Our university's rehabilitation lab needs a small robotic transfer vehicle for wheelchair users.
It must take one person out of his chair, carry him seated, and stand him up to work at counters and shelves.

1. We need two a year. Cost matters moderately: a middle-priced product.
2. The user weighs up to 100 kg and gives no help with his legs. He gets on by his own arms or with one helper.
3. It goes from seated to standing within 40 s, stops at any height between, and holds him there without power.
4. It must dock with a chair whose seat top is up to 500 mm high. The free room under that chair is 400 wide, 150 high and 400 mm deep.
5. His feet rest no more than 120 mm above the floor.
6. It must hold his trunk and keep his knees from giving way. Knee height differs between users by 100 mm, and is set without tools.
7. He drives it with one hand at 4 km/h. It climbs 6° ramps and parks on them, and crosses 15 mm door sills.
8. It passes doors 700 mm wide and fits a lift car 1,400 mm deep in every pose.
9. It weighs no more than 100 kg with its energy store. A helper can push it when it is dead.
10. One charge gives half an hour of driving and 20 rises with their returns.
11. An emergency stop, in reach of user and helper, works without software. He can be lowered without power.
12. It takes signals from a blood-pressure cuff and a breathing belt that he wears, and sounds a warning.
13. It offers him a level table of at least 300 x 240 mm, seated and standing.
14. It works indoors, in the dry, and is wiped clean.

## Design

## What the chair and the user demand

The user weighs 981 N, and I let any one support carry all of him. With about 80 kg of vehicle, 180 kg rolls. A 6° ramp asks 1,766 N x sin 6° = 185 N, plus some 35 N of rolling drag: 220 N.

The chair fixes the rest. Whatever goes under it must stay below 150 mm, and whatever goes over it must stay above 500 mm.

## Choosing the layout

| Question | Chosen | Rejected, and why |
|---|---|---|
| Which end goes under the chair | Low tail on 60 mm castors, drive wheels in front | Drive wheels behind: at 210 mm they don't fit in 150 mm |
| How the trunk rises | Parallelogram arm, 311 mm links, swinging 59° | Upright telescopic column: it gives the 151 mm rise, but needs a second slide for the 267 mm forward. Single arm: it tilts the table by 59° |
| What carries him seated | Slim seat that turns about his knees | Harness alone: all 981 N hang from his trunk while he travels |
| What moves arm and seat | Self-locking linear actuators | Gearmotor on the pivot: over 280 N m between mast sides 90 mm apart, plus a holding brake |

The deck's tail docks under the chair and the seat passes over its edge. The seat's lowest tube is at 542 mm, 42 mm above the highest chair seat. The user sits astride a narrow mast with a foot on each side of it. The arm brings his trunk forward and up while two knee pads hold his knees, then the seat lifts his thighs through 70°.

## Drives against their loads

| Axis | Needed | Given |
|---|---|---|
| Lift | 981 N x 0.267 m = 262 N m, plus about 20 for head and links | 8,000 N x 56 mm = 448 N m down; x 47.8 mm = 382 up |
| Seat | 981 N x 0.305 m = 299 N m, plus about 13 for the seat | 6,000 N x 127.6 mm = 766 N m level; x 76.7 mm = 460 raised |
| Each wheel | 220 N x 0.105 m / 2 = 12 N m | 20 N m, 45 at the peak |
| Each brake | 185 N x 0.105 m / 2 = 10 N m; parked at a slant up to 22 on one, by estimate | 25 N m |

The lift actuator stands inside the mast. Its yoke straddles the seat actuator and pushes a 60 mm crank on each rear link. It uses 58.5 of its 60 mm stroke, and the seat's uses 137 of 140.

## Where the structure works hardest

- **Spines.** The seated user puts 714 N on the castors, so the spines see 714 N x 714 mm = 510 N m behind the mast. With the vehicle's own weight, and a user who sits far back, I take 660. Two 25 x 3 tubes alone would reach 190 MPa, too near yield. A keel tube under each brings that to about 85 MPa.
- **Seat tongue,** 40 x 25 x 3: 981 N x 208 mm on 3,555 mm³ is 57 MPa. If he sits far back, 280 N m makes it 79.
- **Handlebar,** 25 x 4 in S355: the whole user on one harness anchor bends it with 981 N x 223 mm = 219 N m, 181 MPa, or about 210 with twist.
- **Front link:** the harness pulls 187 mm ahead of the rear head pivot, and the links lie 48 mm apart. That is 183 N m / 48 mm = 3,800 N of compression.
- **Mast beam** that holds the seat actuator: at full thrust with the seat up, 198 N m on 1,215 mm³ is 163 MPa, and the thrust along it adds 11. At 174 MPa, of the 205 where 304 may begin to yield, this has the thinnest margin of these five.

The arm and the seat turn on 15 mm shafts in dry flanged bushes. The shafts in the mast are of 42CrMo4, and set screws keep them from turning.

## Making two a year

No die or mould pays at this volume, so every shape comes from stock, a flat cut or a print.

| Pieces | Material | Process, and what it asks |
|---|---|---|
| Base frame, seat frame, knee rests | Stainless 304 tube | Sawn, mitred, TIG welded; few tube sizes |
| Mast, fork plates, rear links, ears | Stainless 304 plate | Laser cut; pivots reamed in line after welding |
| Head, bar clamp | Aluminium 6061 | Milled from block |
| Front link, strip bar | Aluminium 6061 | Laser cut; link reamed, bar counterbored |
| Shafts, caps, spacers, pins | Stainless 303, 42CrMo4 | Turned; spacers faced last to the welded widths |
| Handlebar, grips, anchors | S355, chromed | Bent, sawn or laser cut, welded |
| Deck, drive chassis, tray pan | Aluminium 5052 | Laser cut; chassis and pan folded |
| Drive and switchgear covers, knee shells, stop housing | PA12 | Sintered powder, with melted-in inserts |
| Table, seat board | Plywood | Routed |
| Harness | Webbing, padded fabric | Cut and sewn; the webbing has no hole |

Hub motors, castors, actuators, batteries, joystick module, contactor, switch strip, connectors, bushes, buckles and hooks are bought.

## Power, stop and leads

Two 12 V 40 Ah blocks stand close to the drive axle. Each plus terminal has its own 40 A fuse under a boot. Two equal drive boards stand back to back between the blocks, the control board sits on the mast, and the monitor board lies under the table.

The stop button opens the contactor, gates off every motor bridge and drops the brakes, all without software. A hard-wired guard lead lets the seat rise only with the arm right up, and lets the arm sink only with the seat right down. A switch strip on the head gates off the seat's rise, also without software.

The head's cable is clipped along a rear link and crosses on the pivot's axis. The joystick's cable hangs in a free loop 765 mm long, of which the raised arm needs 730.

## Building it and getting back in

1. Weld base and mast, rivet on the deck, bolt the mast down with four M10.
2. Fit castors, power pack and wheels.
3. Pin in the actuators, then hang rear links, seat, front link and head, and fix the switch strip to the head.
4. Clamp the handlebar; add controls, table, control box and knee rests.
5. Plug in the leads, close the lids, and fit the batteries and harness last.

A drive board comes out through the side of its box once that side's battery is lifted away.

## Check against the brief

The model that follows doesn't yet have the anti-tip wheels, the arm's spring, the release knobs' marks and catch, and the transfer board named below. Its release waits for them, for a seat that lets his feet reach the deck, and for the buyer's answer on the sills.

| Need | Verdict |
|---|---|
| 1 Two a year, middle cost | Processes suit the number; not costed, so the price has to be worked out before release |
| 2 100 kg user | Carrying him: met by calculation; to be tested with ballast. Getting on: missed until the transfer board and a way to lift his legs over the seat are worked out |
| 3 Within 40 s, holds anywhere | Met: 12 s + 12 s; the screws lock themselves. The seat stops at 70°, and earlier for a stout user, so how upright he stands is to be tested |
| 4 Chair | Met: tail 108 mm high, about 310 wide over the swivelling castors; with these trailing as it backs in, about 290 of its length goes in before the frame grows wider than 400 |
| 5 Feet at 120 mm | Deck: met, 94 mm. Reaching it while seated: missed for most users, as the seat top is 615 - 94 = 521 mm above it, and a man's lower leg is about 440 plus his shoe. Foot blocks up to the limit add only 26 mm, so the seat must come lower too |
| 6 Trunk and knees | Pads slide 140 mm under hand knobs: met. The seat's axis stays at 585 mm whatever his knee height; how far his thighs then slide on the seat has to be worked out. Comfort and hold to be tested |
| 7 4 km/h, ramp | Met by calculation with the arm down: 101 rpm on 210 mm wheels is 4 km/h, and the torques are above; parking at a slant needs a floor that grips. With the arm raised on a ramp: missed until the anti-tip wheels are worked out |
| 7 15 mm sill | Missed from standstill: the castors need a run-up |
| 8 Door, lift car | Met: 600 wide; 1,185 long at worst, arm raised. The anti-tip wheels must keep it under 1,400 |
| 9 100 kg, pushed by hand | About 80 kg, to be weighed; levers release the brakes |
| 10 One charge | 2 x 11 A x 24 V x 0.5 h = 264 Wh driving, (6 + 9) A x 24 V x 24 s x 20 = 48 Wh rising and returning, of 960 nominal; to be tested |
| 11 Stop, lowering | Stop: met, beside the joystick. Lowering from standing: missed. Each actuator has a pull knob, but with the links upright his weight has no lever on them, so a helper must first draw the handlebar back; to be tested. A spring at the top of the swing must push the arm back once the knob is pulled; its force is to be worked out against the freed screw's friction. The knobs bypass the guard lead, and an arm let down first would squeeze him against the seat, so the seat's knob must be marked 1 and the arm's 2, which the model doesn't show yet, and a catch that holds the arm's knob until the seat is down is to be designed |
| 12 Health signals | Socket, amplifiers and buzzer provided; to be tested |
| 13 Table | Met: 336 x 266, level throughout |
| 14 Indoors, dry | Met on the hard surfaces; the harness is fabric and unhooks for washing. The pivots have no seals |

Trade-offs and open hazards:

- **Castors.** 100 mm castors would take sills better, but would lift the deck by 40 mm, past the 120 mm limit. Question to the buyer: may each 15 mm sill get a wedge 150 mm long on either side, which makes it a ramp of under 6°?
- **Boarding.** The seat top is at 615 mm, so the user must come up 115 mm from the highest chair. A transfer board hooked on the seat's rear edge must bridge that step, with a helper steadying him until the harness is hooked in; reach, slope and effort are to be tested. The seat also comes in at the height of his thighs, so a way to lift his legs over it must be found along with the board.
- **Tipping forward.** With the arm raised, the harness hangs only about 25 mm behind the drive axle and there is no anti-tip wheel. Speed is then held to 1 km/h. The margin is thin and has to be tested. Two small anti-tip wheels must go ahead of the drive wheels, high enough to clear a 15 mm sill and the foot of a 6° ramp, their reach worked out for a brake stop down that ramp with the arm raised and for the tilt before they touch; they may keep him further from a counter.
- **Tipping sideways.** I estimate about 15° with the user seated, also to be tested.
- **Stout users.** Between the raised seat and the bare head there are about 260 mm, and the seat would squeeze a stouter user there. So a rubber switch strip, 100 mm long, lies on a bar across the head's rear face, and about 250 mm are left. When he touches it, it stops the seat's rise without software and leaves the seat free to sink; a broken lead does the same. He then stands less upright. How hard the strip presses him before the seat is still has to be tested.

design.py (build123d, millimetres) builds the pieces and their assembly, and ends with product, the parts list, where each made piece names the folder of its shop programs. Its other words: bodies: what moves as one, the first standing still; joins: how the copies of a body hold; joints: a tree, each at 0 in the pose drawn; holds_by: the pair that keeps a setting, or hand, or load; loops: pins that close a linkage; rolls: how it runs on the floor; cables: drawn only; order: each copy with the way it comes from, and how far; show: about six seconds of the product at work; slack: loose by nature, but captive; along: threaded on before the wire is fixed; seat: steadied by a rider; carries: the load of its use; yearly: how many are made in a year; spec: the ratings, loads, sizes and flows of such a product; drives: what moves each axis; tools: tool points with their payload. Part 1 of 4:

FILE: design.py
"""A two-wheel-drive vehicle that lifts its user from a chair, carries him seated and stands him up.

x is to the user's left, y to the rear, z up. Drawn with the arm down and the seat level.

The deck's tail docks under the user's chair, and the slim seat passes over the chair's edge. With the brakes on, he presses himself over on to the seat, and hooks in the harness.
The arm stands him up in the harness, against the knee pads, and the seat follows his thighs about the axis of his knees.
"""
import functools
import math

from build123d import *


def sin(degrees):
    return math.sin(math.radians(degrees))


def cos(degrees):
    return math.cos(math.radians(degrees))


def tan(degrees):
    return math.tan(math.radians(degrees))


def polar(start, length, angle):
    return start[0] + length * cos(angle), start[1] + length * sin(angle)


def heading(a, b):
    return math.degrees(math.atan2(b[1] - a[1], b[0] - a[0]))


def seen_from(origin, point):
    return point[0] - origin[0], point[1] - origin[1], *point[2:]


SIDES = (1, -1)  # left, right
LEAD_IN = 0.5
PLAY = 0.3  # end float at each bush flange
CLEARANCE = {3: 3.4, 4: 4.5, 5: 5.5, 6: 6.6, 8: 9, 10: 11}
COUNTERSINK = {5: 11.2}
PITCH = {3: 0.5, 4: 0.7, 5: 0.8, 6: 1, 8: 1.25, 10: 1.5, 12: 1.75}
SET_SCREW_L = 8

# Hub motor wheels; z of their pieces runs outboard from the middle of the tyre
WHEEL_D, TYRE_W, TRACK = 210, 50, 500
AXLE = (-25, WHEEL_D / 2)
RIM_D, RIM_W, RIM_FLANGE_D = 152, 44, 158
HUB_STEP_D, HUB_STEP_Z, HUB_BOSS_D, HUB_BOSS_Z = 110, 26.5, 56, 29.5
HUB_SCREWS, HUB_SCREW_CIRCLE, HUB_SCREW_L = 5, 144, 12
HUB_BORE, HUB_ROOM = 136, 18  # room for motor, gears and brake: diameter and half width
AXLE_THREAD, AXLE_PITCH, AXLE_FLATS, AXLE_END = 14, 1.5, 11, 50
AXLE_D, AXLE_BORE = 17, 7.5
LEVER_L, LEVER_T, LEVER_GRIP_D, LEVER_GRIP_L, LEVER_SWING = 70, 3, 14, 45, 30  # the brake's release

# Base frame of square tube
TUBE, TUBE_WALL, TUBE_R = 25, 2, 2
SPINE_WALL = 3
FRAME_TOP = 88
FRAME_Z = FRAME_TOP - TUBE / 2
FRONT_TUBE_Y, TIE_Y, CORNER_Y, TAIL_Y = 130.5, 612.5, 640, 917.5
KEEL_MITRE = 45
SPINE_X, RAIL_X, STRUT_X = 57.5, 192.5, 264
STRUT_ANGLE, TAPER_ANGLE = 31, 33
FRAME_Y = FRONT_TUBE_Y + TUBE / 2  # where the long tubes start
TAPER_L = (RAIL_X - SPINE_X - TUBE / 2) / sin(TAPER_ANGLE)
STRUT_L = (STRUT_X - RAIL_X - TUBE / 2) / sin(STRUT_ANGLE)
FORK_GAP, FORK_T = 31, 6  # half the room between the fork plates
FORK_OUT, FORK_IN = TRACK / 2 + FORK_GAP, TRACK / 2 - FORK_GAP
FORK_ARM_FROM, FORK_ARM_L, FORK_ARM_H, FORK_ARM_TAPER, FORK_ARM_DEPTH, FORK_ARM_T = 24, 142, 54, 5, 11, 1.5
FORK_ANGLE = heading(AXLE, (FRONT_TUBE_Y, FRAME_Z))
CASTOR = (100, 920)
CASTOR_D, CASTOR_W, CASTOR_TRAIL, CASTOR_HEAD_D, CASTOR_STEM_L, CASTOR_EAR_T = 60, 22, 24, 36, 20, 6
DECK_T, TREAD_T, DECK_FRONT, DECK_REAR, DECK_NOTCH = 4, 2, 119, 835, (105, 705)
DECK_RIVET_YS, DECK_FRONT_RIVET_X = (290, 520, 790), 150
RIVET_D, RIVET_HOLE, RIVET_HEAD, RIVET_ANGLE, MANDREL_D = 4.8, 4.9, 10.1, 120, 2.95
TIE_X = (SPINE_X + RAIL_X) / 2
SPINE_RIVETS = [(s * SPINE_X, y) for s in SIDES for y in DECK_RIVET_YS]
EDGE_RIVETS = [(s * x, y) for s in SIDES for x, y in ((TIE_X, TIE_Y), (DECK_FRONT_RIVET_X, FRONT_TUBE_Y))]

# Batteries, their tray and the drive box between them
BATTERY_L, BATTERY_W, BATTERY_H, BATTERY_LID, BATTERY_CROWN = 197, 165, 170, 39, 18
BATTERY_Y, BATTERY_Z, TRAY_SHEET, TRAY_SKIRT = 3.5, 222, 2, 20
TRAY_HALF = FORK_IN + TRAY_SHEET
BATTERY_X, BATTERY_PLAY = 139.5, 2  # room at each side of a block, for its tolerance
TRAY_LENGTH, POCKET_X = BATTERY_L + 2 * BATTERY_PLAY, BATTERY_X + BATTERY_W / 2 + BATTERY_PLAY
BATTERY_TOP = BATTERY_Z + BATTERY_H
TERMINAL, TERMINAL_DROP = (-62, 81), 12  # from the battery's middle
CUBE_FUSE, FUSE_HOLE, FUSE_BUSH_FLANGE = (19, 22, 10.4), 8.4, (15, 2)  # on each plus terminal, under its boot
BOOT_WALL, BOOT_TOP, TERMINAL_BOSS_H = 1.2, 22, 3
TRAY_SCREW_YS, TRAY_SCREW_Z = (-60, 65), 208
CORNER, CORNER_T, CORNER_H = 25, 3, 44
HOLD_Y, HOLD_L, TIE_ROD_L = -50, 160, 230
BACKING_W, BACKING_T = 20, 10
BOX_W, BOX_L, BOX_H, BOX_WALL, BOX_Y = 100, 128, 144, 2.5, 36
BOX_BOSS, BOX_LID_T, INSERT_D, INSERT_L = 9, 2, 4, 6
CHASSIS_T, CHASSIS_L, CHASSIS_FLANGE, CHASSIS_SCREWS = 2, 116, 24, [(17, -35), (17, 35)]
BOARD_T, DRIVE_BOARD, DRIVE_BOARD_Z, DRIVE_STANDOFF = 1.6, (104, 114), 71, 8
BOARD_INSET, BOARD_STAGGER = 5, 4
CONTACTOR_AT, FUSE_AT, BOUGHT_FOOT_PITCH, BOUGHT_FOOT_T = (33, -59), (-30, -59), 50, 3
HOOD_W, HOOD_FRONT, HOOD_H, HOOD_R, HOOD_SCREWS = 110, -93, 112, 12, [(s * 10, -86) for s in SIDES]  # the cover over contactor and fuse block
HOOD_ENTRIES, HOOD_ENTRY_D = {"plus": (14, 317), "minus": (-19, 276)}, 8  # (x, z); a lead's contact passes before it is put in its plug
WHEEL_SOCKET_AT, WHEEL_SOCKET_D = [(s * 37, 0) for s in SIDES], 20
JOYSTICK_ENTRY, JOYSTICK_SOCKET_D, LEAD_WAY_X, LEAD_WAY_W = (-26, -16), 12, 36, 16  # ways into the drive box
SOCKET_PLAY = 0.2
DRIVE_SOCKETS = {"supply": (2, -44), "wheel": (-26, -44), "actuator": (28, -44), "hall": (-32.5, 46), "brake": (38, 28), "link": (4, 46), "bus": (33, 46), "guard": (-14.5, 46)}
WHEEL_SOCKET_PEG = (10.9, -3.2)  # of a Mega-Fit header with six poles

# Mast; points are (y, z)
PAD_T, FOOT_T, FOOT_HALF, FOOT_YS, FOOT_BOLT_X, FOOT_BOLT_YS = 10, 8, 98, (88, 230), 83, (103, 215)
MAST_Z = FRAME_TOP + PAD_T + FOOT_T
MAST_IN, MAST_T, UPRIGHT = 45, 10, 30
MAST_OUT = MAST_IN + MAST_T
FRONT_PIVOT, REAR_PIVOT = (122, 710), (186, 692)
EYE_D, CAP_L, CAP_PILOT = 34, 14, 2
SHAFT_D, SHAFT_PLAY, BUSH_D, BUSH_L, BUSH_FLANGE = 15, 0.04, 17, 9, 1
RUNG_ZS, BEAM_ZS, BEAM_FRONT = (638, 668), (385, 412), -8
SEAT_PIVOT, HORN_ZS = (375, 585), (505, 570)  # a horn on each side of the mast reaches back to the axis of the user's knees
HORN_WEB = (226, 636)  # keeps fingers out of the slot between upright and yoke
MAST_PIVOTS = [FRONT_PIVOT, REAR_PIVOT, SEAT_PIVOT]
NOSE_BAR_W, NOSE_BAR_T = 30, 12
STOP_BAR_W, STOP_BAR_H, STOP_BAR_BEVEL, SHELF_TOP = 20, 22, 2.5, 693
MAST_CLIP_AT, RUNG_CLIP_AT = (FRONT_PIVOT[0], 500), (160, sum(RUNG_ZS) / 2)
SHAFT_SCREW, SHAFT_SCREW_ANGLE = 5, 45  # set screws that keep the shafts from turning in the mast
MAST_FRONT = FRONT_PIVOT[0] - UPRIGHT / 2

# Control box on the mast
SHELF_HALF, SHELF_FRONT, SHELF_H, SHELF_T, LID_T = 51, -47, 27, 2, 1.5
SHELF_Z = SHELF_TOP - SHELF_H
SHELF_BAR_HOLE_X, SHELF_BAR_HOLE_D = 90, 4
SHELF_BAR_L, LID_SCREW_YS, LID_SCREW_Z, SOCKET_Z, SOCKET_HOLE = 196, (-22, 68), 683, 680, 8.2
CONTROL_BOARD, CONTROL_BOARD_Y, CONTROL_STANDOFF = (86, 86), 22, 6
SHELF_ENTRY, SHELF_GROMMET = (0, 77), (25, 19)  # hole and bore; the leads go through with their plugs on
CONTROL_SOCKETS = {"left": (22, 33), "right": (-22, 33), "head": (0, 37), "charger": (0, -28), "battery": (22, -28)}

# Knee pads: each slides in its post, from 100 lower to 40 higher, and its knob clamps it; drawn as set
POST, POST_TOP, POST_HOLE_ZS, KNOB_Z, KNOB_BOSS_D, KNOB_BOSS_L = 30, 405, (214, 269), 388, 18, 8
KNEE_X, KNEE_Z, KNEE_BAR_END, KNEE_POST_L = 154, 556.5, 202, 240
KNEE_POST_X = MAST_OUT + TUBE_WALL + TUBE / 2
KNEE_TAB_W, KNEE_TAB_T, KNEE_BOLTS = 15, 4, (80, 52)
KNEE_W, KNEE_H, KNEE_DROP, KNEE_TOP_R, KNEE_BOTTOM_R = 164, 158, 6, 40, 62
KNEE_SHELL_H, KNEE_SHELL_R, KNEE_SHELL_WALL, KNEE_FLOOR, KNEE_DEPTH = 36, 24, 3, 12, 74
KNEE_Y = REAR_PIVOT[0] + TUBE / 2 + KNEE_TAB_T
COVER_T, CUSHION_R = 1, 12

# Lift arm: a parallelogram that keeps the head level
LINK_L, ARM_ANGLE, LIFT_RANGE = 311, 31, 59
FRONT_LINK_T, FRONT_LINK_W, REAR_LINK_T, REAR_LINK_W = 20, 26, 12, 30
HEAD_IN = FRONT_LINK_T / 2 + BUSH_FLANGE + PLAY
HEAD_OUT = HEAD_IN + 10
SHIM_D, SHIM_T = 21, 1  # chosen from 0.1 to 2 at assembly, to suit the welded widths
REAR_LINK_IN = HEAD_OUT + PLAY + BUSH_FLANGE + SHIM_T
REAR_LINK_OUT = REAR_LINK_IN + REAR_LINK_T
HEAD_SHAFT_HALF = REAR_LINK_OUT + 0.6
SPACER_D, TIE_BAR_D, TIE_BAR_AT, CLIP_AT = 26, 14, (222, 254), (80, 190)
HEAD_FRONT, HEAD_REAR = polar(FRONT_PIVOT, LINK_L, ARM_ANGLE), polar(REAR_PIVOT, LINK_L, ARM_ANGLE)
CRANK_R, CRANK_ANGLE, CRANK_W, CRANK_SET_SCREW = 60, -30, 28, 4
CRANK_PIN = polar(REAR_PIVOT, CRANK_R, CRANK_ANGLE)

# Actuators; x of their pieces runs along the rod from the rear eye, z across the vehicle
ROD_D, PIN_D, EYE_HOLE, ACTUATOR_EYE_R = 25, 12, 12.2, 13
CARRIER_T = 8
CLEVIS_IN = HEAD_OUT - CARRIER_T
PIN_GRIP = 2 * HEAD_OUT
LIFT_BASE, LIFT_CLOSED, LIFT_STROKE = (153, 123), 215, 60
LIFT_ANGLE, LIFT_SPAN = heading(LIFT_BASE, CRANK_PIN), math.dist(LIFT_BASE, CRANK_PIN)
YOKE_T, YOKE_W, YOKE_IN, YOKE_SOCKET, CRANK_SHOULDER = 6, 25, REAR_LINK_OUT + 1.4, (-27, 13), 8
SEAT_BASE, SEAT_EYE, SEAT_RANGE, SEAT_STROKE = (8, 450), (358, 457), 70, 140  # the stroke ends 260 short of the raised arm
SEAT_ANGLE, SEAT_CLOSED = heading(SEAT_BASE, SEAT_EYE), math.dist(SEAT_BASE, SEAT_EYE)
ROD_EYE_W, ROD_EYE_L, FINGER_ROOM = 24, 30, 25  # no gap at the seat's carriers closes to less than a finger's room
RELEASE_STEM_D, RELEASE_STEM_L, RELEASE_TRAVEL = 6, 12, 8  # the knobs that lower by hand

# Seat
SEAT_BARS, SEAT_BAR_FRONT, SEAT_BAR_PITCH, SEAT_OVERHANG = 4, 505, 120, 18
SEAT_BAR_YS = [SEAT_BAR_FRONT + k * SEAT_BAR_PITCH for k in range(SEAT_BARS)]
SEAT_Z, SEAT_BAR_END, SEAT_RAIL_X, SEAT_RAIL_D, SEAT_RAIL_WALL = 570, 100, 83, 19, 1.5
SEAT_W, SEAT_L, SEAT_R, SEAT_Y, SEAT_BOARD_T, SEAT_FOAM_T, SEAT_SCREW_X = 280, 420, 40, 680, 12, 20, 50  # a slim pad of firm foam: 8 kPa under 100 kg
SEAT_BOARD_Z = SEAT_Z + TUBE / 2
SEAT_SCREWS = [(s * SEAT_SCREW_X, y) for s in SIDES for y in (SEAT_BAR_YS[0], SEAT_BAR_YS[-1])]
TONGUE_H, TONGUE_WALL, TONGUE_YS = 40, 3, (400, SEAT_BAR_YS[-1] + SEAT_OVERHANG)  # the seat's backbone
TONGUE_Z = SEAT_BOARD_Z - TONGUE_H / 2
CARRIER_IN, CARRIER_NECK, WELD_LAND, WELD_ROOM = TUBE / 2, 30, 5, 20  # the carriers lie on the tongue's sides, and end short of the front bars' welds
CARRIER_OUT, CARRIER_END, CARRIER_BACK = CARRIER_IN + CARRIER_T, SEAT_BAR_FRONT - TUBE / 2 - WELD_ROOM, SEAT_EYE[0] + 76
PIN_SHIM_D, PIN_SHIM_T = 18, 1.5  # under the head of the carriers' pin

# Head, handlebar, tray, joystick and harness
BAR_AT, BAR_D, BAR_WALL, BAR_HALF, BAR_BEND_R, BAR_LEG = (410, 921), 25, 4, 208, 50, 200
BAR_SPLAY, BAR_DROOP = 14, 19
CLAMP_H, CLAMP_SLIT, CLAMP_T, CLAMP_SCREWS, CLAMP_THREAD_L = 48, 2, 23, (26, 35), 14
HEAD_DECK, HEAD_TOP, HEAD_TOP_END, HEAD_END = BAR_AT[1] - CLAMP_H / 2, BAR_AT[1] + CLAMP_H / 2, 450, 491
LOCK_SLEEVE_D, LOCK_SLEEVE_BORE, LOCK_SLEEVE_L = 20, 12.5, 28
LOCK_HEAD_D, LOCK_HEAD_L = 27, 10
LOCK_THREAD, LOCK_THREAD_L, LOCK_TIP_D, LOCK_HOLE, LOCK_SOCKET_L = 12, 16, 9.8, 10, 10
GRIP_D, GRIP_WALL, GRIP_AT, GRIP_L, GRIP_RISE = 22, 1.5, 52, 134, 22
HOOK_AT, HOOK_DROP, ANCHOR_T = 165, 22, 5
TRAY_W, TRAY_L, TRAY_T, TRAY_Y = 336, 266, 12, 327
PAN_W, PAN_L, PAN_T, PAN_Y = 240, 226, 1.5, 341
TRAY_ARM_W, TRAY_ARM_T, TRAY_ARM_YS, TRAY_ARM_BOLT_YS = 40, 12, (240, 450), (421, 441)
TRAY_ARM_COUNTERBORE, TRAY_ARM_THREAD_L = (11, 6.5), 11
TRAY_SCREWS = [(s * 12, y) for s in SIDES for y in (262, 392)]
TRAY_Z = HEAD_TOP + PAN_T + TRAY_ARM_T
PANEL_BOARD, PANEL_BOARD_AT, PANEL_STANDOFF, PAN_ENTRY, PAN_GROMMET = (70, 80), (-70, 350), 4, (-34, 432), (16, 12)
HEAD_CLIP_AT, HEAD_CLIP_THREAD_L = (440, 915), 7
STRIP_L, STRIP_H, STRIP_T, STRIP_BAR_T, STRIP_SINK = 100, 15, 10, 5, (8.4, 2.6)  # the switch strip that stops the rising seat, and its bar
STRIP_SCREW_X, STRIP_Z = (HEAD_IN + HEAD_OUT) / 2, HEAD_DECK - 8
POD_AT, POD_SCREW_YS, POD_BRACKET_T, POD_BRACKET_W, STICK_AT = (-228, 186), (-28, -54), 6, 40, (0, 0, 62)
STOP_AT, STOP_BOX_W, STOP_BOX_L, STOP_BOX_H, STOP_BOX_WALL, STOP_BOX_SCREWS = (-284, 185), 32, 44, 46, 2, [(10, 16), (-10, -16)]  # beside the stick
JOYSTICK_CABLE_D, STOP_LEAD_D, CABLE_TIE_AT, LEAD_TIE_AT, LEAD_TIE_X = 5, 2.6, 44, 135, -110
STRAP_W, STRAP_T, STRAP_L, STRAP_LAP, LAP_GAP = 50, 2, 115, 80, 0.1
BELT_W, BELT_T, BELT_L, BELT_FOLD_R, HARNESS_LEAN = 150, 4, 310, 4, 1.5  # stowed, it hangs outside the knee pad
RING_BASE, RING_ANGLE, RING_CORNER_R, RING_TOP_R = 72, 55, 5, 8  # of the rim's centre line
RING_WIRE, RING_WEB, RING_SLOT = 5, 2, 6
BUCKLE_BAR, BUCKLE_PITCH, BUCKLE_CHEEK = 5, 18, 3
BELT_GAP, STRAP_TAIL = 67, 260  # each buckle takes in 57 and lets out 220: from anchor to anchor 1100 to 1650
HOOK_L, HOOK_WIRE, HOOK_WIDE, HOOK_EYE, HOOK_RIVET, HOOK_TIP = 50, 5, 25, 8, 8.5, 27.5

UP, DOWN = (Align.CENTER, Align.CENTER, Align.MIN), (Align.CENTER, Align.CENTER, Align.MAX)


# Sketches and stock shapes that several pieces start from

def outline(corners):
    """A closed outline through corners (x, y), or (x, y, radius) where the corner is rounded."""
    if sum(a[0] * b[1] - b[0] * a[1] for a, b in zip(corners, [*corners[1:], corners[0]])) < 0:
        corners = corners[::-1]
    with BuildSketch() as shape:
        Polygon(*[c[:2] for c in corners], align=None)
        for x, y, *radius in corners:
            if radius and radius[0]:
                fillet(shape.vertices().sort_by_distance((x, y, 0))[0], radius[0])
    return shape.sketch


def symmetric(half):
    """The corners on the +x side, and their mirror images."""
    return [*half, *[(-x, *rest) for x, *rest in half[::-1]]]


def turned(profile):
    """A solid of revolution about z, from corners (radius, z)."""
    with BuildPart() as part:
        revolve(Plane.XZ * outline(profile), Axis.Z)
    return part.part


def ring(outside, bore, low, high, edge=0.0):
    """A ring from z = low to high, with its four edges broken."""
    with BuildPart() as part:
        add(turned([(bore / 2, low), (outside / 2, low), (outside / 2, high), (bore / 2, high)]))
        if edge:
            chamfer(part.edges().filter_by(GeomType.CIRCLE), edge)
    return part.part


def ring_profile(outside, bore, length):
    """Corners (radius, z) of a turned ring with a lead-in at each edge."""
    a, b, c = bore / 2, outside / 2, LEAD_IN
    return [(a + c, 0), (b - c, 0), (b, c), (b, length - c), (b - c, length), (a + c, length), (a, length - c), (a, c)]


def bent_strip(path, thickness, radius):
    """The section of a folded sheet whose outer face follows path, turning left by 90 degrees at each corner."""
    ways = [heading(a, b) + 90 for a, b in zip(path, path[1:])]
    inner = [polar(path[0], thickness, ways[0])]
    inner += [(*polar(polar(p, thickness, a), thickness, b), radius) for p, a, b in zip(path[1:], ways, ways[1:])]
    inner += [polar(path[-1], thickness, ways[-1])]
    return outline([path[0], *[(*p, radius + thickness) for p in path[1:-1]], path[-1], *inner[::-1]])


def channel(width, height, thickness):
    """The section of a U, its back on y = 0."""
    return bent_strip([(-width / 2, height), (-width / 2, 0), (width / 2, 0), (width / 2, height)], thickness, thickness)


def pan(width, length, height, thickness):
    """A folded pan with open corners, its floor on z = 0."""
    with BuildPart() as part:
        extrude(Plane.XZ * channel(width, height, thickness), amount=length / 2 - 3 * thickness, both=True)
        extrude(Plane.YZ * channel(length, height, thickness), amount=width / 2 - 3 * thickness, both=True)
    return part.part


def square_tube(length, start=0.0, end=0.0, size=TUBE, wall=TUBE_WALL, depth=None):
    """Tube along x from 0, its ends mitred by start and end degrees; depth: along y, if it is oblong."""
    with BuildPart() as tube:
        with BuildSketch(Plane.YZ.offset(-2 * size)):
            RectangleRounded(depth or size, size, TUBE_R)
            Rectangle((depth or size) - 2 * wall, size - 2 * wall, mode=Mode.SUBTRACT)
        extrude(amount=length + 4 * size)
        split(bisect_by=Plane((0, 0, 0), z_dir=(cos(start), -sin(start), 0)))
        split(bisect_by=Plane((length, 0, 0), z_dir=(-cos(end), sin(end), 0)))
    return tube.part


def bore(diameter, low, high):
    """What a reamer leaves between two faces, with a lead-in at each."""
    r = diameter / 2
    return turned([(0, low), (r + LEAD_IN, low), (r, low + LEAD_IN), (r, high - LEAD_IN), (r + LEAD_IN, high), (0, high)])


def radial(centre, angle):
    """A place whose z points away from an upright axis, at that angle from x."""
    return Plane(centre, x_dir=(0, 0, 1), z_dir=(cos(angle), sin(angle), 0)).location


def drilled_depth(size, depth):
    return depth + 3 * PITCH[size]


def blind_thread(size, depth):
    """A tapped hole down from z = 0, with the drilled end below its thread."""
    core, floor = (size - PITCH[size]) / 2, -drilled_depth(size, depth)
    return turned([(0, 0), (size / 2, 0), (size / 2, -depth), (core, -depth), (core, floor), (0, floor - core / tan(59))])


def board_holes(size):
    return [(a * (size[0] / 2 - BOARD_INSET), b * (size[1] / 2 - BOARD_INSET)) for a in SIDES for b in SIDES]


def circuit_board(size):
    with BuildPart() as board:
        with BuildSketch():
            Rectangle(*size)
            with Locations(*board_holes(size)):
                Circle(1.6, mode=Mode.SUBTRACT)
        extrude(amount=BOARD_T)
    return board.part


# Base frame: TIG welded

def make_front_tube():
    with BuildPart() as tube:
        add(square_tube(2 * FORK_OUT))
        with Locations(*[(FORK_OUT + s * DECK_FRONT_RIVET_X, 0, TUBE / 2) for s in SIDES]):
            Hole(RIVET_HOLE / 2, TUBE / 2)
    return tube.part


def make_spine():
    with BuildPart() as tube:
        add(square_tube(TAIL_Y - TUBE / 2 - FRAME_Y, wall=SPINE_WALL))
        with Locations(*[(y - FRAME_Y, 0, TUBE / 2) for y in DECK_RIVET_YS]):
            Hole(RIVET_HOLE / 2, TUBE / 2)
    return tube.part


def make_keel():
    """Doubles a spine where it bears the seated user's 660 N m"""
    return square_tube(CORNER_Y - FRONT_TUBE_Y + TUBE / 2, end=KEEL_MITRE)


def make_side_tie():
    length = RAIL_X - SPINE_X - TUBE
    with BuildPart() as tube:
        add(square_tube(length))
        with Locations((length / 2, 0, TUBE / 2)):
            Hole(RIVET_HOLE / 2, TUBE / 2)
    return tube.part


def make_middle_tie():
    return square_tube(2 * SPINE_X - TUBE)


def make_tail_spine():
    return square_tube(TAIL_Y - TIE_Y - TUBE)


def make_tail_tube():
    return square_tube(2 * SPINE_X + TUBE)


def make_side_rail():
    return square_tube(CORNER_Y - FRAME_Y, end=-TAPER_ANGLE / 2)


def make_taper_rail():
    return square_tube(TAPER_L, start=TAPER_ANGLE / 2, end=TAPER_ANGLE - 90)


def make_strut():
    return square_tube(STRUT_L, start=STRUT_ANGLE, end=STRUT_ANGLE - 90)


def dropout(floor):
    """Corners of the slot, open downward, that takes the axle's flats; from the rear to the front."""
    y, z = AXLE
    half, top = AXLE_FLATS / 2 + 0.1, z + AXLE_THREAD / 2
    return [(y + half + 2, floor), (y + half, floor + 3), (y + half, top, 1), (y - half, top, 1), (y - half, floor + 3), (y - half - 2, floor)]


def make_outer_fork_plate():
    corners = [*dropout(76), (-50, 76, 6), (-50, 136, 6), (0, 133), (147, 91, 3), (147, 54, 3), (0, 68)]
    with BuildPart() as plate:
        extrude(outline([seen_from(AXLE, c) for c in corners]), amount=FORK_T)
    return plate.part


def make_inner_fork_plate():
    """Carries the axle's inner end and, on its top edge, the battery tray."""
    top, tube_front = BATTERY_Z - 2 * TRAY_SHEET - 0.5, FRONT_TUBE_Y - TUBE / 2
    corners = [*dropout(76), (-50, 76, 6), (-50, 140, 30), (-84, 190, 10), (-84, top), (92, top), (92, 140, 40), (FRAME_Y, 104, 4),
               (FRAME_Y, FRAME_TOP), (tube_front, FRAME_TOP), (tube_front, FRAME_TOP - TUBE), (0, 72)]
    window = [(-48, 190, 6), (-18, 135, 10), (66, 108, 10), (66, 190, 10)]
    with BuildPart() as plate:
        extrude(outline([seen_from(AXLE, c) for c in corners]), amount=FORK_T)
        extrude(outline([seen_from(AXLE, c) for c in window]), amount=FORK_T, mode=Mode.SUBTRACT)
        with Locations(*[seen_from(AXLE, (y, TRAY_SCREW_Z)) for y in TRAY_SCREW_YS]):
            Hole(3)
    return plate.part


def make_fork_arm():
    """Tapered channel that stiffens the outer fork plate; its web lies on z = 0."""
    t, reach = FORK_ARM_T, FORK_ARM_H / 2 - 2 * FORK_ARM_T
    flange = bent_strip([(0, 0), (2 * t, 0), (2 * t, FORK_ARM_DEPTH)], t, t - 0.001)
    with BuildPart() as arm:
        extrude(outline([(0, 0), (0, reach), polar((0, reach), FORK_ARM_L, -FORK_ARM_TAPER), (FORK_ARM_L * cos(FORK_ARM_TAPER), 0)]), amount=t)
        edge = Plane((0, reach, 0), x_dir=(sin(FORK_ARM_TAPER), cos(FORK_ARM_TAPER), 0), z_dir=(cos(FORK_ARM_TAPER), -sin(FORK_ARM_TAPER), 0))
        extrude(edge * flange, amount=FORK_ARM_L)
        mirror(about=Plane.XZ)
    return arm.part


def make_castor_ear():
    reach = CASTOR[0] - SPINE_X + TUBE / 2 - 3
    with BuildPart() as ear:
        with BuildSketch():
            Circle(CASTOR_HEAD_D / 2)
            Rectangle(reach, CASTOR_HEAD_D, align=(Align.MAX, Align.CENTER))
            Circle(10.5 / 2, mode=Mode.SUBTRACT)
        extrude(amount=CASTOR_EAR_T)
    return ear.part


FOOT_BOLTS = [(s * FOOT_BOLT_X, y) for s in SIDES for y in FOOT_BOLT_YS]
FOOT_Y, FOOT_L = sum(FOOT_YS) / 2, FOOT_YS[1] - FOOT_YS[0]


def make_mast_pad():
    """Lies on the spine and the front tube, under one side of the mast"""
    inner = SPINE_X - TUBE / 2 + 4
    with BuildPart() as pad:
        extrude(outline([(inner, -FOOT_L / 2, 4), (FOOT_HALF, -FOOT_L / 2, 10), (FOOT_HALF, FOOT_L / 2, 10), (inner, FOOT_L / 2, 4)]), amount=PAD_T)
        with Locations(*[(FOOT_BOLT_X, y - FOOT_Y) for y in FOOT_BOLT_YS]):
            Hole(5)
    return pad.part


def deck_outline():
    edge, gap = RAIL_X + TUBE / 2 - 2, FOOT_HALF + 6
    return outline(symmetric([(gap, FOOT_YS[1] + 6, 14), (gap, DECK_FRONT, 4), (edge, DECK_FRONT, 15), (edge, CORNER_Y, 10), (*DECK_NOTCH, 40), (SPINE_X + TUBE / 2, DECK_REAR, 10)]))


def make_deck():
    with BuildPart() as deck:
        extrude(deck_outline(), amount=DECK_T)
        with Locations(*[(x, y, DECK_T) for x, y in SPINE_RIVETS + EDGE_RIVETS]):
            CounterSinkHole(RIVET_HOLE / 2, RIVET_HEAD / 2, counter_sink_angle=RIVET_ANGLE)
    return deck.part


def make_tread():
    with BuildPart() as tread:
        extrude(deck_outline(), amount=TREAD_T)
    return tread.part


# Castors, bought: the head seats on z = 0 and the wheel trails toward +x

CASTOR_AXLE_Z = CASTOR_D / 2 - FRAME_TOP


def make_castor_head():
    return turned([(0, CASTOR_STEM_L), (4, CASTOR_STEM_L), (5, CASTOR_STEM_L - 1), (5, 0), (CASTOR_HEAD_D / 2, 0, 2), (CASTOR_HEAD_D / 2, -5), (6, -5), (6, -7.9), (8.5, -7.9), (8.5, -10), (0, -10)])


def make_castor_fork():
    top, t, gap = -5.2, 2.5, CASTOR_W + 3
    leg = outline([(-12, top), (12, top), (14, -26), (CASTOR_TRAIL + 10, CASTOR_AXLE_Z - 8, 7), (CASTOR_TRAIL - 7, CASTOR_AXLE_Z - 8, 7), (-12, -20)])
    with BuildPart() as fork:
        with BuildSketch(Plane.XY.offset(top)):
            Circle(CASTOR_HEAD_D / 2 + 1.5)
            Circle(6.1, mode=Mode.SUBTRACT)
        extrude(amount=-t)
        for s in SIDES:
            extrude(Plane.XZ.offset(s * (gap + t) / 2) * leg, amount=t / 2, both=True)
        with Locations(Location((CASTOR_TRAIL, 0, CASTOR_AXLE_Z), (90, 0, 0))):
            Cylinder(5, gap + 2 * t + 5)
            Cylinder(5, gap, mode=Mode.SUBTRACT)
            Cylinder(3, gap)
    return fork.part


def make_castor_wheel():
    r, w = CASTOR_D / 2, CASTOR_W / 2
    half = [(w + 1.3, 3.1), (w + 1.3, 8), (w - 4, 9), (w - 4, r - 9), (w, r - 8), (w, r, 5)]
    return turned([(radius, z, *rest) for z, radius, *rest in symmetric(half)])


# Hub motor wheels, bought

HUB_SCREW_AT = [polar((0, 0), HUB_SCREW_CIRCLE / 2, k * 360 / HUB_SCREWS) for k in range(HUB_SCREWS)]


def make_hub_shell():
    face, hole, room = TYRE_W / 2, AXLE_D / 2 + 0.1, HUB_BORE / 2
    boss = [(hole, HUB_BOSS_Z), (HUB_BOSS_D / 2 - 3, HUB_BOSS_Z), (HUB_BOSS_D / 2, HUB_STEP_Z)]
    side = [(HUB_STEP_D / 2 - 1.5, HUB_STEP_Z), (HUB_STEP_D / 2, face), (RIM_FLANGE_D / 2 - 1, face), (RIM_FLANGE_D / 2, face - 1), (RIM_FLANGE_D / 2, RIM_W / 2), (RIM_D / 2, RIM_W / 2)]
    inside = [(hole, -HUB_STEP_Z), (hole, -HUB_ROOM), (room, -HUB_ROOM), (room, HUB_ROOM), (hole, HUB_ROOM)]
    with BuildPart() as shell:
        add(turned([*boss, *side, *[(r, -z) for r, z in side[::-1]], *inside]))
        with Locations(*[(x, y, face) for x, y in HUB_SCREW_AT]):
            add(blind_thread(4, HUB_SCREW_L + 1), mode=Mode.SUBTRACT)
    return shell.part


def make_hub_axle():
    end, drum = AXLE_THREAD / 2, HUB_ROOM - PLAY
    half = [(0, AXLE_END), (end - 1, AXLE_END), (end, AXLE_END - 1), (end, FORK_GAP), (AXLE_D / 2, FORK_GAP), (AXLE_D / 2, drum), (HUB_BORE / 2 - 1, drum)]
    with BuildPart() as axle:
        add(turned([*half, *[(r, -z) for r, z in half[::-1]]]))
        with Locations(*[(0, a * (AXLE_FLATS / 2 + 2), b * AXLE_END) for a in SIDES for b in SIDES]):
            Box(AXLE_THREAD, 4, 2 * (AXLE_END - FORK_GAP), mode=Mode.SUBTRACT)
        with Locations((0, 0, -HUB_ROOM)):
            Cylinder(AXLE_BORE / 2, AXLE_END, align=DOWN, mode=Mode.SUBTRACT)
    return axle.part


def make_brake_lever():
    """Points forward along x; lifted into its detent, it holds the brake off, so that a helper can push, and opens the motor's switch, which bars all drives"""
    with BuildPart() as lever:
        with BuildSketch(Plane.XY.offset(PLAY - FORK_GAP)):
            Circle(AXLE_D)
            SlotCenterPoint((LEVER_L / 2, 0), (LEVER_L, 0), LEVER_GRIP_D + 2)
            Circle(AXLE_D / 2 + 0.1, mode=Mode.SUBTRACT)
        extrude(amount=LEVER_T)
        with Locations((LEVER_L, 0, PLAY - FORK_GAP)):
            Cylinder(LEVER_GRIP_D / 2, LEVER_GRIP_L, align=DOWN)
        fillet(lever.edges().group_by(Axis.Z)[0], 4)
    return lever.part


def make_tyre():
    flange, crown = RIM_FLANGE_D / 2 + 0.5, WHEEL_D / 2
    half = [(RIM_W / 2, RIM_D / 2), (RIM_W / 2, flange), (TYRE_W / 2, flange + 1), (TYRE_W / 2, crown, 17)]
    with BuildPart() as tyre:
        add(turned([(r, z, *rest) for z, r, *rest in symmetric(half)]))
        for z in (-12, -4, 4, 12):
            add(ring(WHEEL_D + 2, WHEEL_D - 4, z - 1, z + 1), mode=Mode.SUBTRACT)
    return tyre.part


WHEEL_COUPLING_D, WHEEL_COUPLING_ZS, WHEEL_SOCKET_BACK, WHEEL_PLUG_END = 23, (8, 18), 14, 66


def make_wheel_socket():
    """Its flange seats on z = 0"""
    body, barrel, mouth = WHEEL_SOCKET_D / 2, WHEEL_COUPLING_D / 2, WHEEL_COUPLING_ZS[1]
    return turned([(0, -WHEEL_SOCKET_BACK), (8, -WHEEL_SOCKET_BACK), (8, -10), (body, -10), (body, 0), (13, 0), (13, 4), (barrel, 4), (barrel, mouth), (0, mouth)])


def make_wheel_plug():
    barrel, (front, mouth) = WHEEL_COUPLING_D / 2, WHEEL_COUPLING_ZS
    return turned([(barrel, front), (14, front, 1), (14, 28, 1), (12, 28), (12, 58), (8, WHEEL_PLUG_END), (0, WHEEL_PLUG_END), (0, mouth), (barrel, mouth)])


# Batteries and drive box

CHASSIS_AT = [(x, BOX_Y + y) for x, y in CHASSIS_SCREWS]
FOOT_SCREWS = [(x, y + s * BOUGHT_FOOT_PITCH / 2) for x, y in (CONTACTOR_AT, FUSE_AT) for s in SIDES]
CLINCH_HOLE, STANDOFF_D = {3: 4.2, 4: 5.4}, 4.2


def make_battery_tray():
    """Its top is on z = 0 and its skirt is folded down."""
    with BuildPart() as tray:
        add(pan(2 * TRAY_HALF, TRAY_LENGTH, TRAY_SKIRT, TRAY_SHEET), rotation=(180, 0, 0))
        with BuildSketch():
            with GridLocations(2 * BATTERY_X - 10, 0, 2, 1):
                RectangleRounded(BATTERY_W - 50, BATTERY_L - 50, 15)
        extrude(amount=-TRAY_SHEET, mode=Mode.SUBTRACT)
        with Locations((0, -BATTERY_Y)):
            with Locations(*FOOT_SCREWS, *CHASSIS_AT):
                Hole(CLEARANCE[4] / 2)
            with Locations(*HOOD_SCREWS):
                Hole(CLEARANCE[3] / 2)
            with Locations(*WHEEL_SOCKET_AT):
                Hole((WHEEL_SOCKET_D + SOCKET_PLAY) / 2)
            with Locations((0, HOLD_Y)):
                Hole(CLEARANCE[8] / 2)
        with Locations(*[Plane.YZ * Location((y - BATTERY_Y, TRAY_SCREW_Z - BATTERY_Z)) for y in TRAY_SCREW_YS]):
            Cylinder(CLEARANCE[6] / 2, 3 * TRAY_HALF, mode=Mode.SUBTRACT)
    return tray.part


def make_tray_corner():
    with BuildPart() as corner:
        extrude(outline([(0, 0), (CORNER, 0), (CORNER, CORNER_T), (CORNER_T, CORNER_T), (CORNER_T, CORNER), (0, CORNER)]), amount=CORNER_H)
    return corner.part


def make_battery():
    """Terminals at -x, the folded handle at +x."""
    lid, crown = BATTERY_H - BATTERY_LID, BATTERY_H - BATTERY_CROWN
    with BuildPart() as battery:
        for low, high, inset in ((0, lid, 0.5), (lid, crown, 0), (crown, BATTERY_H, 3)):
            with BuildSketch(Plane.XY.offset(low)):
                RectangleRounded(BATTERY_W - 2 * inset, BATTERY_L - 2 * inset, 4)
            extrude(amount=high - low)
        with BuildSketch(Plane.XY.offset(BATTERY_H)):  # the handle's bed
            with Locations((40, 0)):
                RectangleRounded(70, 140, 8)
            with Locations((28, 0)):
                Rectangle(52, 112, mode=Mode.SUBTRACT)
        extrude(amount=-9, mode=Mode.SUBTRACT)
        with BuildSketch(Plane.XY.offset(BATTERY_H - 9)):  # the handle
            with Locations((40, 0)):
                RectangleRounded(64, 134, 6)
            with Locations((30, 0)):
                Rectangle(56, 118, mode=Mode.SUBTRACT)
        extrude(amount=7)
        with Locations(*[(TERMINAL[0], s * TERMINAL[1], BATTERY_H) for s in SIDES]):
            Box(44, 38, TERMINAL_DROP + TERMINAL_BOSS_H, align=DOWN, mode=Mode.SUBTRACT)
            with Locations((0, 0, -TERMINAL_DROP)):
                Cylinder(8, TERMINAL_BOSS_H, align=DOWN)
                Cylinder(3, 13, align=DOWN, mode=Mode.SUBTRACT)
    return battery.part


def make_hold_down_bar():
    with BuildPart() as bar:
        add(square_tube(HOLD_L))
        with Locations((HOLD_L / 2, 0)):
            Hole(CLEARANCE[8] / 2)
    return bar.part


def make_backing_bar():
    """Takes the tie rod's pull to the tray under the batteries"""
    with BuildPart() as bar:
        Box(HOLD_L, BACKING_W, BACKING_T, align=DOWN)
        Hole(CLEARANCE[8] / 2)
    return bar.part


CHASSIS_H = BOX_H - BOX_WALL


def drive_board_holes(side):
    """(y, z) on the chassis of the screws of the board on that side; the two boards are staggered."""
    return [(u, DRIVE_BOARD_Z + side * BOARD_STAGGER + v) for u, v in board_holes(DRIVE_BOARD)]


def make_drive_chassis():
    """A C that stands on its lower flange, with a drive board on each side of its web"""
    back, tip = -CHASSIS_T / 2, CHASSIS_FLANGE
    with BuildPart() as chassis:
        extrude(Plane.XZ * bent_strip([(tip, CHASSIS_H), (back, CHASSIS_H), (back, 0), (tip, 0)], CHASSIS_T, CHASSIS_T), amount=CHASSIS_L / 2, both=True)
        with Locations(*CHASSIS_SCREWS):
            Hole(CLINCH_HOLE[4] / 2)
        with Locations(*[Plane.YZ * Location(p) for s in SIDES for p in drive_board_holes(s)]):
            Cylinder(STANDOFF_D / 2, CHASSIS_T, mode=Mode.SUBTRACT)
    return chassis.part


BOX_LID_SCREWS = [(a * (BOX_L - BOX_BOSS) / 2, (BOX_H + b * (BOX_H - BOX_BOSS)) / 2) for a in SIDES for b in SIDES]  # (y, z)


def make_drive_cover():
    """Front, top and back; it stays in place while a board is changed through an open side"""
    with BuildPart() as cover:
        Box(BOX_W, BOX_L, BOX_H, align=UP)
        Box(BOX_W, BOX_L - 2 * BOX_WALL, CHASSIS_H, align=UP, mode=Mode.SUBTRACT)
        with Locations(*[(s * (BOX_W - 12) / 2, y, z) for s in SIDES for y, z in BOX_LID_SCREWS]):
            Box(12, BOX_BOSS, BOX_BOSS)
        with Locations(*[Location((s * BOX_W / 2, y, z), (0, s * 90, 0)) for s in SIDES for y, z in BOX_LID_SCREWS]):
            Cylinder(INSERT_D / 2, INSERT_L + 2, align=DOWN, mode=Mode.SUBTRACT)
        with Locations(*CHASSIS_SCREWS):
            Hole(CLEARANCE[4] / 2)
        with Locations(seen_from((0, BOX_Y), JOYSTICK_ENTRY)):
            Hole((JOYSTICK_SOCKET_D + SOCKET_PLAY) / 2)
        with BuildSketch(Plane.XZ):  # vents
            with Locations((0, 80)):
                with GridLocations(0, 9, 1, 9):
                    SlotOverall(40, 3.5)
        extrude(amount=BOX_L, both=True, mode=Mode.SUBTRACT)
        for way, z, length in ((1, 86, 40), (-1, 38, 32), (-1, 116, 22)):  # the leads go through with their plugs on
            with BuildSketch(Plane.XZ):
                with Locations(*[(s * LEAD_WAY_X, z) for s in SIDES]):
                    SlotOverall(length, LEAD_WAY_W, rotation=90)
            extrude(amount=way * BOX_L, mode=Mode.SUBTRACT)
    return cover.part


JOYSTICK_SOCKET_MOUTH, JOYSTICK_SOCKET_BACK, JOYSTICK_RING_Z, JOYSTICK_PLUG_END = 9.5, 10, 4.7, 35


def make_joystick_socket():
    """Goes in from behind: its flange seats on z = 0"""
    r, back, mouth = JOYSTICK_SOCKET_D / 2, -JOYSTICK_SOCKET_BACK, JOYSTICK_SOCKET_MOUTH
    return turned([(0, back), (3, back), (3, -6.5), (r, -6.5), (r, -2), (7.5, -2), (7.5, 0), (r, 0), (r, mouth), (4.8, mouth), (4.8, 1), (0, 1)])


def make_joystick_plug():
    r, mouth = JOYSTICK_SOCKET_D / 2, JOYSTICK_SOCKET_MOUTH
    return turned([(0, 1.1), (4.65, 1.1), (4.65, mouth), (r, mouth), (r, JOYSTICK_RING_Z), (7.5, JOYSTICK_RING_Z), (7.5, 13), (6.5, 13), (6.5, 27), (4.5, JOYSTICK_PLUG_END), (0, JOYSTICK_PLUG_END)])


def make_drive_lid():
    """Closes a side of the drive box, and is reached by taking out that side's battery"""
    with BuildPart() as lid:
        with BuildSketch():
            with Locations((0, BOX_H / 2)):
                RectangleRounded(BOX_L, BOX_H, 2)
            with Locations(*BOX_LID_SCREWS):
                Circle(CLEARANCE[3] / 2, mode=Mode.SUBTRACT)
        extrude(amount=BOX_LID_T)
    return lid.part


def make_drive_board():
    with BuildPart() as board:
        add(circuit_board(DRIVE_BOARD))
        with Locations(*[(DRIVE_SOCKETS["wheel"][0] + s * WHEEL_SOCKET_PEG[0], DRIVE_SOCKETS["wheel"][1] + WHEEL_SOCKET_PEG[1]) for s in SIDES]):
            Hole(1.5)
    return board.part


def screwed_foot(width):
    with BuildPart() as foot:
        with BuildSketch():
            RectangleRounded(width, BOUGHT_FOOT_PITCH + 10, 4)
            with GridLocations(0, BOUGHT_FOOT_PITCH, 1, 2):
                Circle(CLEARANCE[4] / 2, mode=Mode.SUBTRACT)
        extrude(amount=BOUGHT_FOOT_T)
    return foot.part


def make_contactor():
    with BuildPart() as contactor:
        add(screwed_foot(20))
        Cylinder(19, 56, align=UP)
        fillet(contactor.edges().group_by(Axis.Z)[-1], 3)
        with GridLocations(18, 0, 2, 1):
            Cylinder(3, 66, align=UP)
    return contactor.part


def make_fuse_holder():
    with BuildPart() as holder:
        add(screwed_foot(26))
        Box(26, 38, 24, align=UP)
        fillet(holder.edges().group_by(Axis.Z)[-1], 3)
    return holder.part

def make_switchgear_cover():
    """Shuts in the studs of contactor and fuse block; it is open below and toward the drive box, which it meets"""
    rear, wall = BOX_Y - BOX_L / 2 - 0.5, BOX_WALL
    outside = [(HOOD_FRONT, 0), (rear, 0), (rear, HOOD_H), (HOOD_FRONT, HOOD_H, HOOD_R)]
    inside = [(HOOD_FRONT + wall, 0), (rear, 0), (rear, HOOD_H - wall), (HOOD_FRONT + wall, HOOD_H - wall, HOOD_R - wall)]
    front = Plane.XZ.offset(-HOOD_FRONT)
    with BuildPart() as cover:
        extrude(Plane.YZ * outline(outside), amount=HOOD_W / 2, both=True)
        extrude(Plane.YZ * outline(inside), amount=HOOD_W / 2 - wall, both=True, mode=Mode.SUBTRACT)
        with Locations(*HOOD_SCREWS):
            Box(BOX_BOSS, BOX_BOSS + 1, 12, align=UP)
            Cylinder(INSERT_D / 2, INSERT_L + 2, align=UP, mode=Mode.SUBTRACT)
        with Locations((0, HOLD_Y)):
            Hole(CLEARANCE[8] / 2)
        with BuildSketch(front):  # vents
            with Locations((0, 27)):
                with GridLocations(48, 8, 2, 3):
                    SlotOverall(40, 3)
        extrude(amount=-wall, mode=Mode.SUBTRACT)
        with Locations(*[front * Pos(x, z - BATTERY_Z, -wall) for x, z in HOOD_ENTRIES.values()]):
            add(bore(HOOD_ENTRY_D, 0, wall), mode=Mode.SUBTRACT)
    return cover.part


PLUG_L, PLUG_W, PLUG_T, PLUG_POLES = 44, 36, 16, 16


def make_battery_plug():
    """A mated pair of two-pole housings along x, the poles one above the other."""
    with BuildPart() as plug:
        Box(PLUG_L, PLUG_T, PLUG_W, align=(Align.MIN, Align.CENTER, Align.CENTER))
        Box(PLUG_L, PLUG_T - 1, PLUG_W - 2, align=(Align.MAX, Align.CENTER, Align.CENTER))
        fillet(plug.edges().filter_by(Axis.X), 2)
        with Locations(*[(a * (PLUG_L - 9), b * PLUG_T / 2, 0) for a in SIDES for b in SIDES]):
            Box(18, 6, 2.5, mode=Mode.SUBTRACT)
        with Locations(*[Location((a * PLUG_L, 0, b * PLUG_POLES / 2), (0, 90, 0)) for a in SIDES for b in SIDES]):
            Cylinder(4.5, 10, mode=Mode.SUBTRACT)
    return plug.part


LUG_T, LUG_REACH, LUG_H, LUG_BARREL_D = 1.5, 13, 22, 9.6


def cable_lug(hole):
    """The ring lies on z = 0; the sleeved barrel stands up beside it, at +x."""
    with BuildPart() as lug:
        with BuildSketch():
            Circle(7)
            Rectangle(LUG_REACH, 8, align=(Align.MIN, Align.CENTER))
            Circle(hole / 2, mode=Mode.SUBTRACT)
        extrude(amount=LUG_T)
        with Locations((LUG_REACH, 0)):
            Cylinder(LUG_BARREL_D / 2, LUG_H, align=UP)
    return lug.part


def make_plus_lug():
    return cable_lug(FUSE_HOLE)


def make_minus_lug():
    return cable_lug(6.4)


def make_terminal_fuse():
    """The current goes from its lower face to its upper one"""
    with BuildPart() as fuse:
        Box(*CUBE_FUSE, align=UP)
        fillet(fuse.edges().filter_by(Axis.Z), 2)
        Hole(FUSE_HOLE / 2)
    return fuse.part


def make_fuse_bush():
    """Its flange seats on z = 0, and keeps the terminal's screw from bridging the fuse"""
    hole, shank, (flange, t) = 3.1, FUSE_HOLE / 2 - 0.1, FUSE_BUSH_FLANGE
    return turned([(hole, t), (flange / 2, t), (flange / 2, 0), (shank, 0), (shank, -CUBE_FUSE[2]), (hole, -CUBE_FUSE[2])])


def make_terminal_boot():
    """From the terminal's face; it covers fuse, lug and screw, and grips the lug's barrel."""
    front, back, half = -CUBE_FUSE[0] / 2 - 0.5, LUG_REACH + LUG_BARREL_D / 2 + 1, CUBE_FUSE[1] / 2 + 0.5
    with BuildPart() as boot:
        for grow, mode in ((BOOT_WALL, Mode.ADD), (0, Mode.SUBTRACT)):
            plan = outline([(x, s * (half + grow), 2 + grow) for x, s in ((front - grow, -1), (back + grow, -1), (back + grow, 1), (front - grow, 1))])
            add(cushion(plan, -TERMINAL_BOSS_H, BOOT_TOP - BOOT_WALL + grow, 0.8 + grow), mode=mode)
        with Locations((LUG_REACH, 0)):
            Hole(LUG_BARREL_D / 2 - 0.2)
    return boot.part


# Mast: TIG welded, and bolted to the base

def make_mast_foot():
    with BuildPart() as foot:
        front, rear = FOOT_YS
        extrude(outline(symmetric([(30, front + 30, 10), (38, front, 5), (FOOT_HALF, front, 10), (FOOT_HALF, rear, 10), (38, rear, 5), (30, rear - 42, 10)])), amount=FOOT_T)
        with Locations(*FOOT_BOLTS):
            Hole(CLEARANCE[10] / 2)
    return foot.part


def make_mast_side():
    """Two uprights with their rungs, the beam that reaches forward to the seat actuator, and the horn that reaches back to the seat."""
    (front, front_z), (rear, rear_z), (seat, seat_z), half = *MAST_PIVOTS, UPRIGHT / 2
    horn = [(rear + half, HORN_ZS[0], 10), (seat, seat_z - half), (seat, seat_z + half), (HORN_WEB[0], HORN_ZS[1], 10), (*HORN_WEB, 6), (rear + half, HORN_WEB[1], 2)]
    frame = [(front - half, MAST_Z), (front + half, MAST_Z), (front + half, BEAM_ZS[0], 2), (rear - half, BEAM_ZS[0], 2), (rear - half, MAST_Z), (rear + half, MAST_Z),
             *horn, (rear + half, rear_z), (rear - half, rear_z), (rear - half, RUNG_ZS[1], 2), (front + half, RUNG_ZS[1], 2), (front + half, front_z), (front - half, front_z),
             (front - half, BEAM_ZS[1], 2), (BEAM_FRONT, BEAM_ZS[1], 2), (BEAM_FRONT, BEAM_ZS[0], 2), (front - half, BEAM_ZS[0], 2)]
    window = [(front + half, BEAM_ZS[1], 2), (rear - half, BEAM_ZS[1], 2), (rear - half, RUNG_ZS[0], 2), (front + half, RUNG_ZS[0], 2)]
    pivots = [seen_from(REAR_PIVOT, p) for p in MAST_PIVOTS]
    with BuildPart() as side:
        with BuildSketch():
            add(outline([seen_from(REAR_PIVOT, c) for c in frame]))
            add(outline([seen_from(REAR_PIVOT, c) for c in window]), mode=Mode.SUBTRACT)
            with Locations(*pivots):
                Circle(EYE_D / 2)
        extrude(amount=MAST_T)
        with Locations(*pivots):
            add(bore(SHAFT_D, 0, MAST_T), mode=Mode.SUBTRACT)
        with Locations(*[seen_from(REAR_PIVOT, p) for p in (MAST_CLIP_AT, RUNG_CLIP_AT)]):
            Hole(2)
        with Locations(*[radial((*p, MAST_T / 2), SHAFT_SCREW_ANGLE) for p in pivots]):
            Cylinder(SHAFT_SCREW / 2, EYE_D, align=UP, mode=Mode.SUBTRACT)
    return side.part


def make_nose_bar():
    with BuildPart() as bar:
        Box(2 * MAST_IN, NOSE_BAR_W, NOSE_BAR_T)
    return bar.part


STOP_BAR_HALF, STOP_BAR_AT = SHELF_HALF - SHELF_T, (MAST_FRONT - STOP_BAR_W / 2, SHELF_TOP - STOP_BAR_H / 2)
SHELF_SCREW_DZ, SHELF_THREAD_L = 5.5, 12


def make_stop_bar():
    """Ties the mast's sides, closes the control box and carries it."""
    with BuildPart() as bar:
        Box(2 * STOP_BAR_HALF, STOP_BAR_W, STOP_BAR_H)
        chamfer(bar.edges().filter_by(Axis.Z).group_by(Axis.Y)[-1], STOP_BAR_BEVEL)  # the welds lie flush, so that the shelf can bear on the mast
        with Locations(*[Location((s * STOP_BAR_HALF, 0, k * SHELF_SCREW_DZ), (0, s * 90, 0)) for s in SIDES for k in SIDES]):
            add(blind_thread(5, SHELF_THREAD_L), mode=Mode.SUBTRACT)
    return bar.part


def ear(height, base):
    """A lug for an actuator's pin, the hole at the origin."""
    with BuildPart() as lug:
        with BuildSketch():
            Circle(ACTUATOR_EYE_R)
            add(outline(symmetric([(base / 2, -height), (ACTUATOR_EYE_R, 0)])))
        extrude(amount=CARRIER_T)
        add(bore(EYE_HOLE, 0, CARRIER_T), mode=Mode.SUBTRACT)
    return lug.part


def make_lift_ear():
    return ear(LIFT_BASE[1] - MAST_Z, 36)


def make_seat_ear():
    return ear(SEAT_BASE[1] - BEAM_ZS[1], 2 * ACTUATOR_EYE_R)


def make_knee_post():
    with BuildPart() as post:
        add(square_tube(POST_TOP - MAST_Z, size=POST))
        with Locations(*[(z - MAST_Z, 0, POST / 2) for z in (*POST_HOLE_ZS, KNOB_Z)]):
            Hole(CLEARANCE[8] / 2, POST / 2)
    return post.part


def make_knob_boss():
    return ring(KNOB_BOSS_D, 8, 0, KNOB_BOSS_L)


KNOB_STUD = 16


def make_clamp_knob():
    with BuildPart() as knob:
        add(turned([(0, -KNOB_STUD), (3.2, -KNOB_STUD), (4, 0.8 - KNOB_STUD), (4, 0), (8, 0), (8, 4), (12.5, 4, 1), (12.5, 16, 3), (0, 16)]))
        with PolarLocations(13.7, 12):
            Cylinder(2, 40, mode=Mode.SUBTRACT)
    return knob.part


# Pivots

def shaft_profile(half):
    r, end = (SHAFT_D - SHAFT_PLAY) / 2, half + CAP_PILOT
    return [(0, -end), (r - LEAD_IN, -end), (r, LEAD_IN - end), (r, end - LEAD_IN), (r - LEAD_IN, end), (0, end)]


SHAFT_THREAD_L = 16


def pivot_shaft(half):
    with BuildPart() as shaft:
        add(turned(shaft_profile(half)))
        with Locations((0, 0, half + CAP_PILOT), Location((0, 0, -half - CAP_PILOT), (180, 0, 0))):
            add(blind_thread(8, SHAFT_THREAD_L), mode=Mode.SUBTRACT)
    return shaft.part


def make_mast_shaft():
    return pivot_shaft(MAST_OUT)


def make_head_shaft():
    return pivot_shaft(HEAD_SHAFT_HALF)


CAP_SEAT, CAP_RECESS_D = 6, 20


def cap_profile():
    r, pilot, hole, recess = EYE_D / 2, SHAFT_D / 2 + 0.05, CLEARANCE[8] / 2, CAP_RECESS_D / 2
    return [(pilot + LEAD_IN, 0), (r - LEAD_IN, 0), (r, LEAD_IN), (r, CAP_L - 1), (r - 1, CAP_L), (recess + LEAD_IN, CAP_L), (recess, CAP_L - LEAD_IN),
            (recess, CAP_SEAT), (hole, CAP_SEAT), (hole, CAP_PILOT), (pilot, CAP_PILOT), (pilot, LEAD_IN)]


def make_pivot_cap():
    return turned(cap_profile())


FRONT_SPACER_L = MAST_IN - HEAD_IN  # the spacers and the shafts' ends are faced last, to the widths measured on the weldments
REAR_SPACER_L = MAST_IN - REAR_LINK_OUT - BUSH_FLANGE - PLAY
HEAD_SPACER_L = HEAD_SHAFT_HALF - HEAD_OUT
SEAT_SPACER_L = MAST_IN - CARRIER_OUT - BUSH_FLANGE - PLAY
SPACER_BORE = SHAFT_D + 0.2


def make_front_spacer():
    return turned(ring_profile(SPACER_D, SPACER_BORE, FRONT_SPACER_L))


def make_rear_spacer():
    return turned(ring_profile(SPACER_D, SPACER_BORE, REAR_SPACER_L))


def make_head_spacer():
    return turned(ring_profile(SPACER_D, SPACER_BORE, HEAD_SPACER_L))


def make_seat_spacer():
    return turned(ring_profile(SPACER_D, SPACER_BORE, SEAT_SPACER_L))


def flanged_bush(shaft, length):
    """The flange stands on z = 0 and the body goes down into its housing."""
    r = shaft / 2
    return turned([(r, BUSH_FLANGE, 0.9), (r + 4, BUSH_FLANGE), (r + 4, 0), (r + 1, 0), (r + 1, 1.6 - length), (r + 0.8, 1 - length), (r, 1 - length)])


def make_pivot_bush():
    return flanged_bush(SHAFT_D, BUSH_L)


def make_yoke_bush():
    return flanged_bush(PIN_D, YOKE_T + BUSH_FLANGE)


PIN_HEAD_D, PIN_HEAD_L, PIN_FLATS, NUT_WASHER_T = 18, 4, 15, 1.6
ACTUATOR_PIN = (PIN_D, PIN_GRIP, 8, 14)  # shoulder and its length, thread and its length
CRANK_PIN_L, CRANK_GROOVE_D, CRANK_GROOVE_W = CRANK_SHOULDER + REAR_LINK_T, 10.5, 4.4
CRANK_GROOVE_Z = REAR_LINK_T / 2 - CRANK_PIN_L
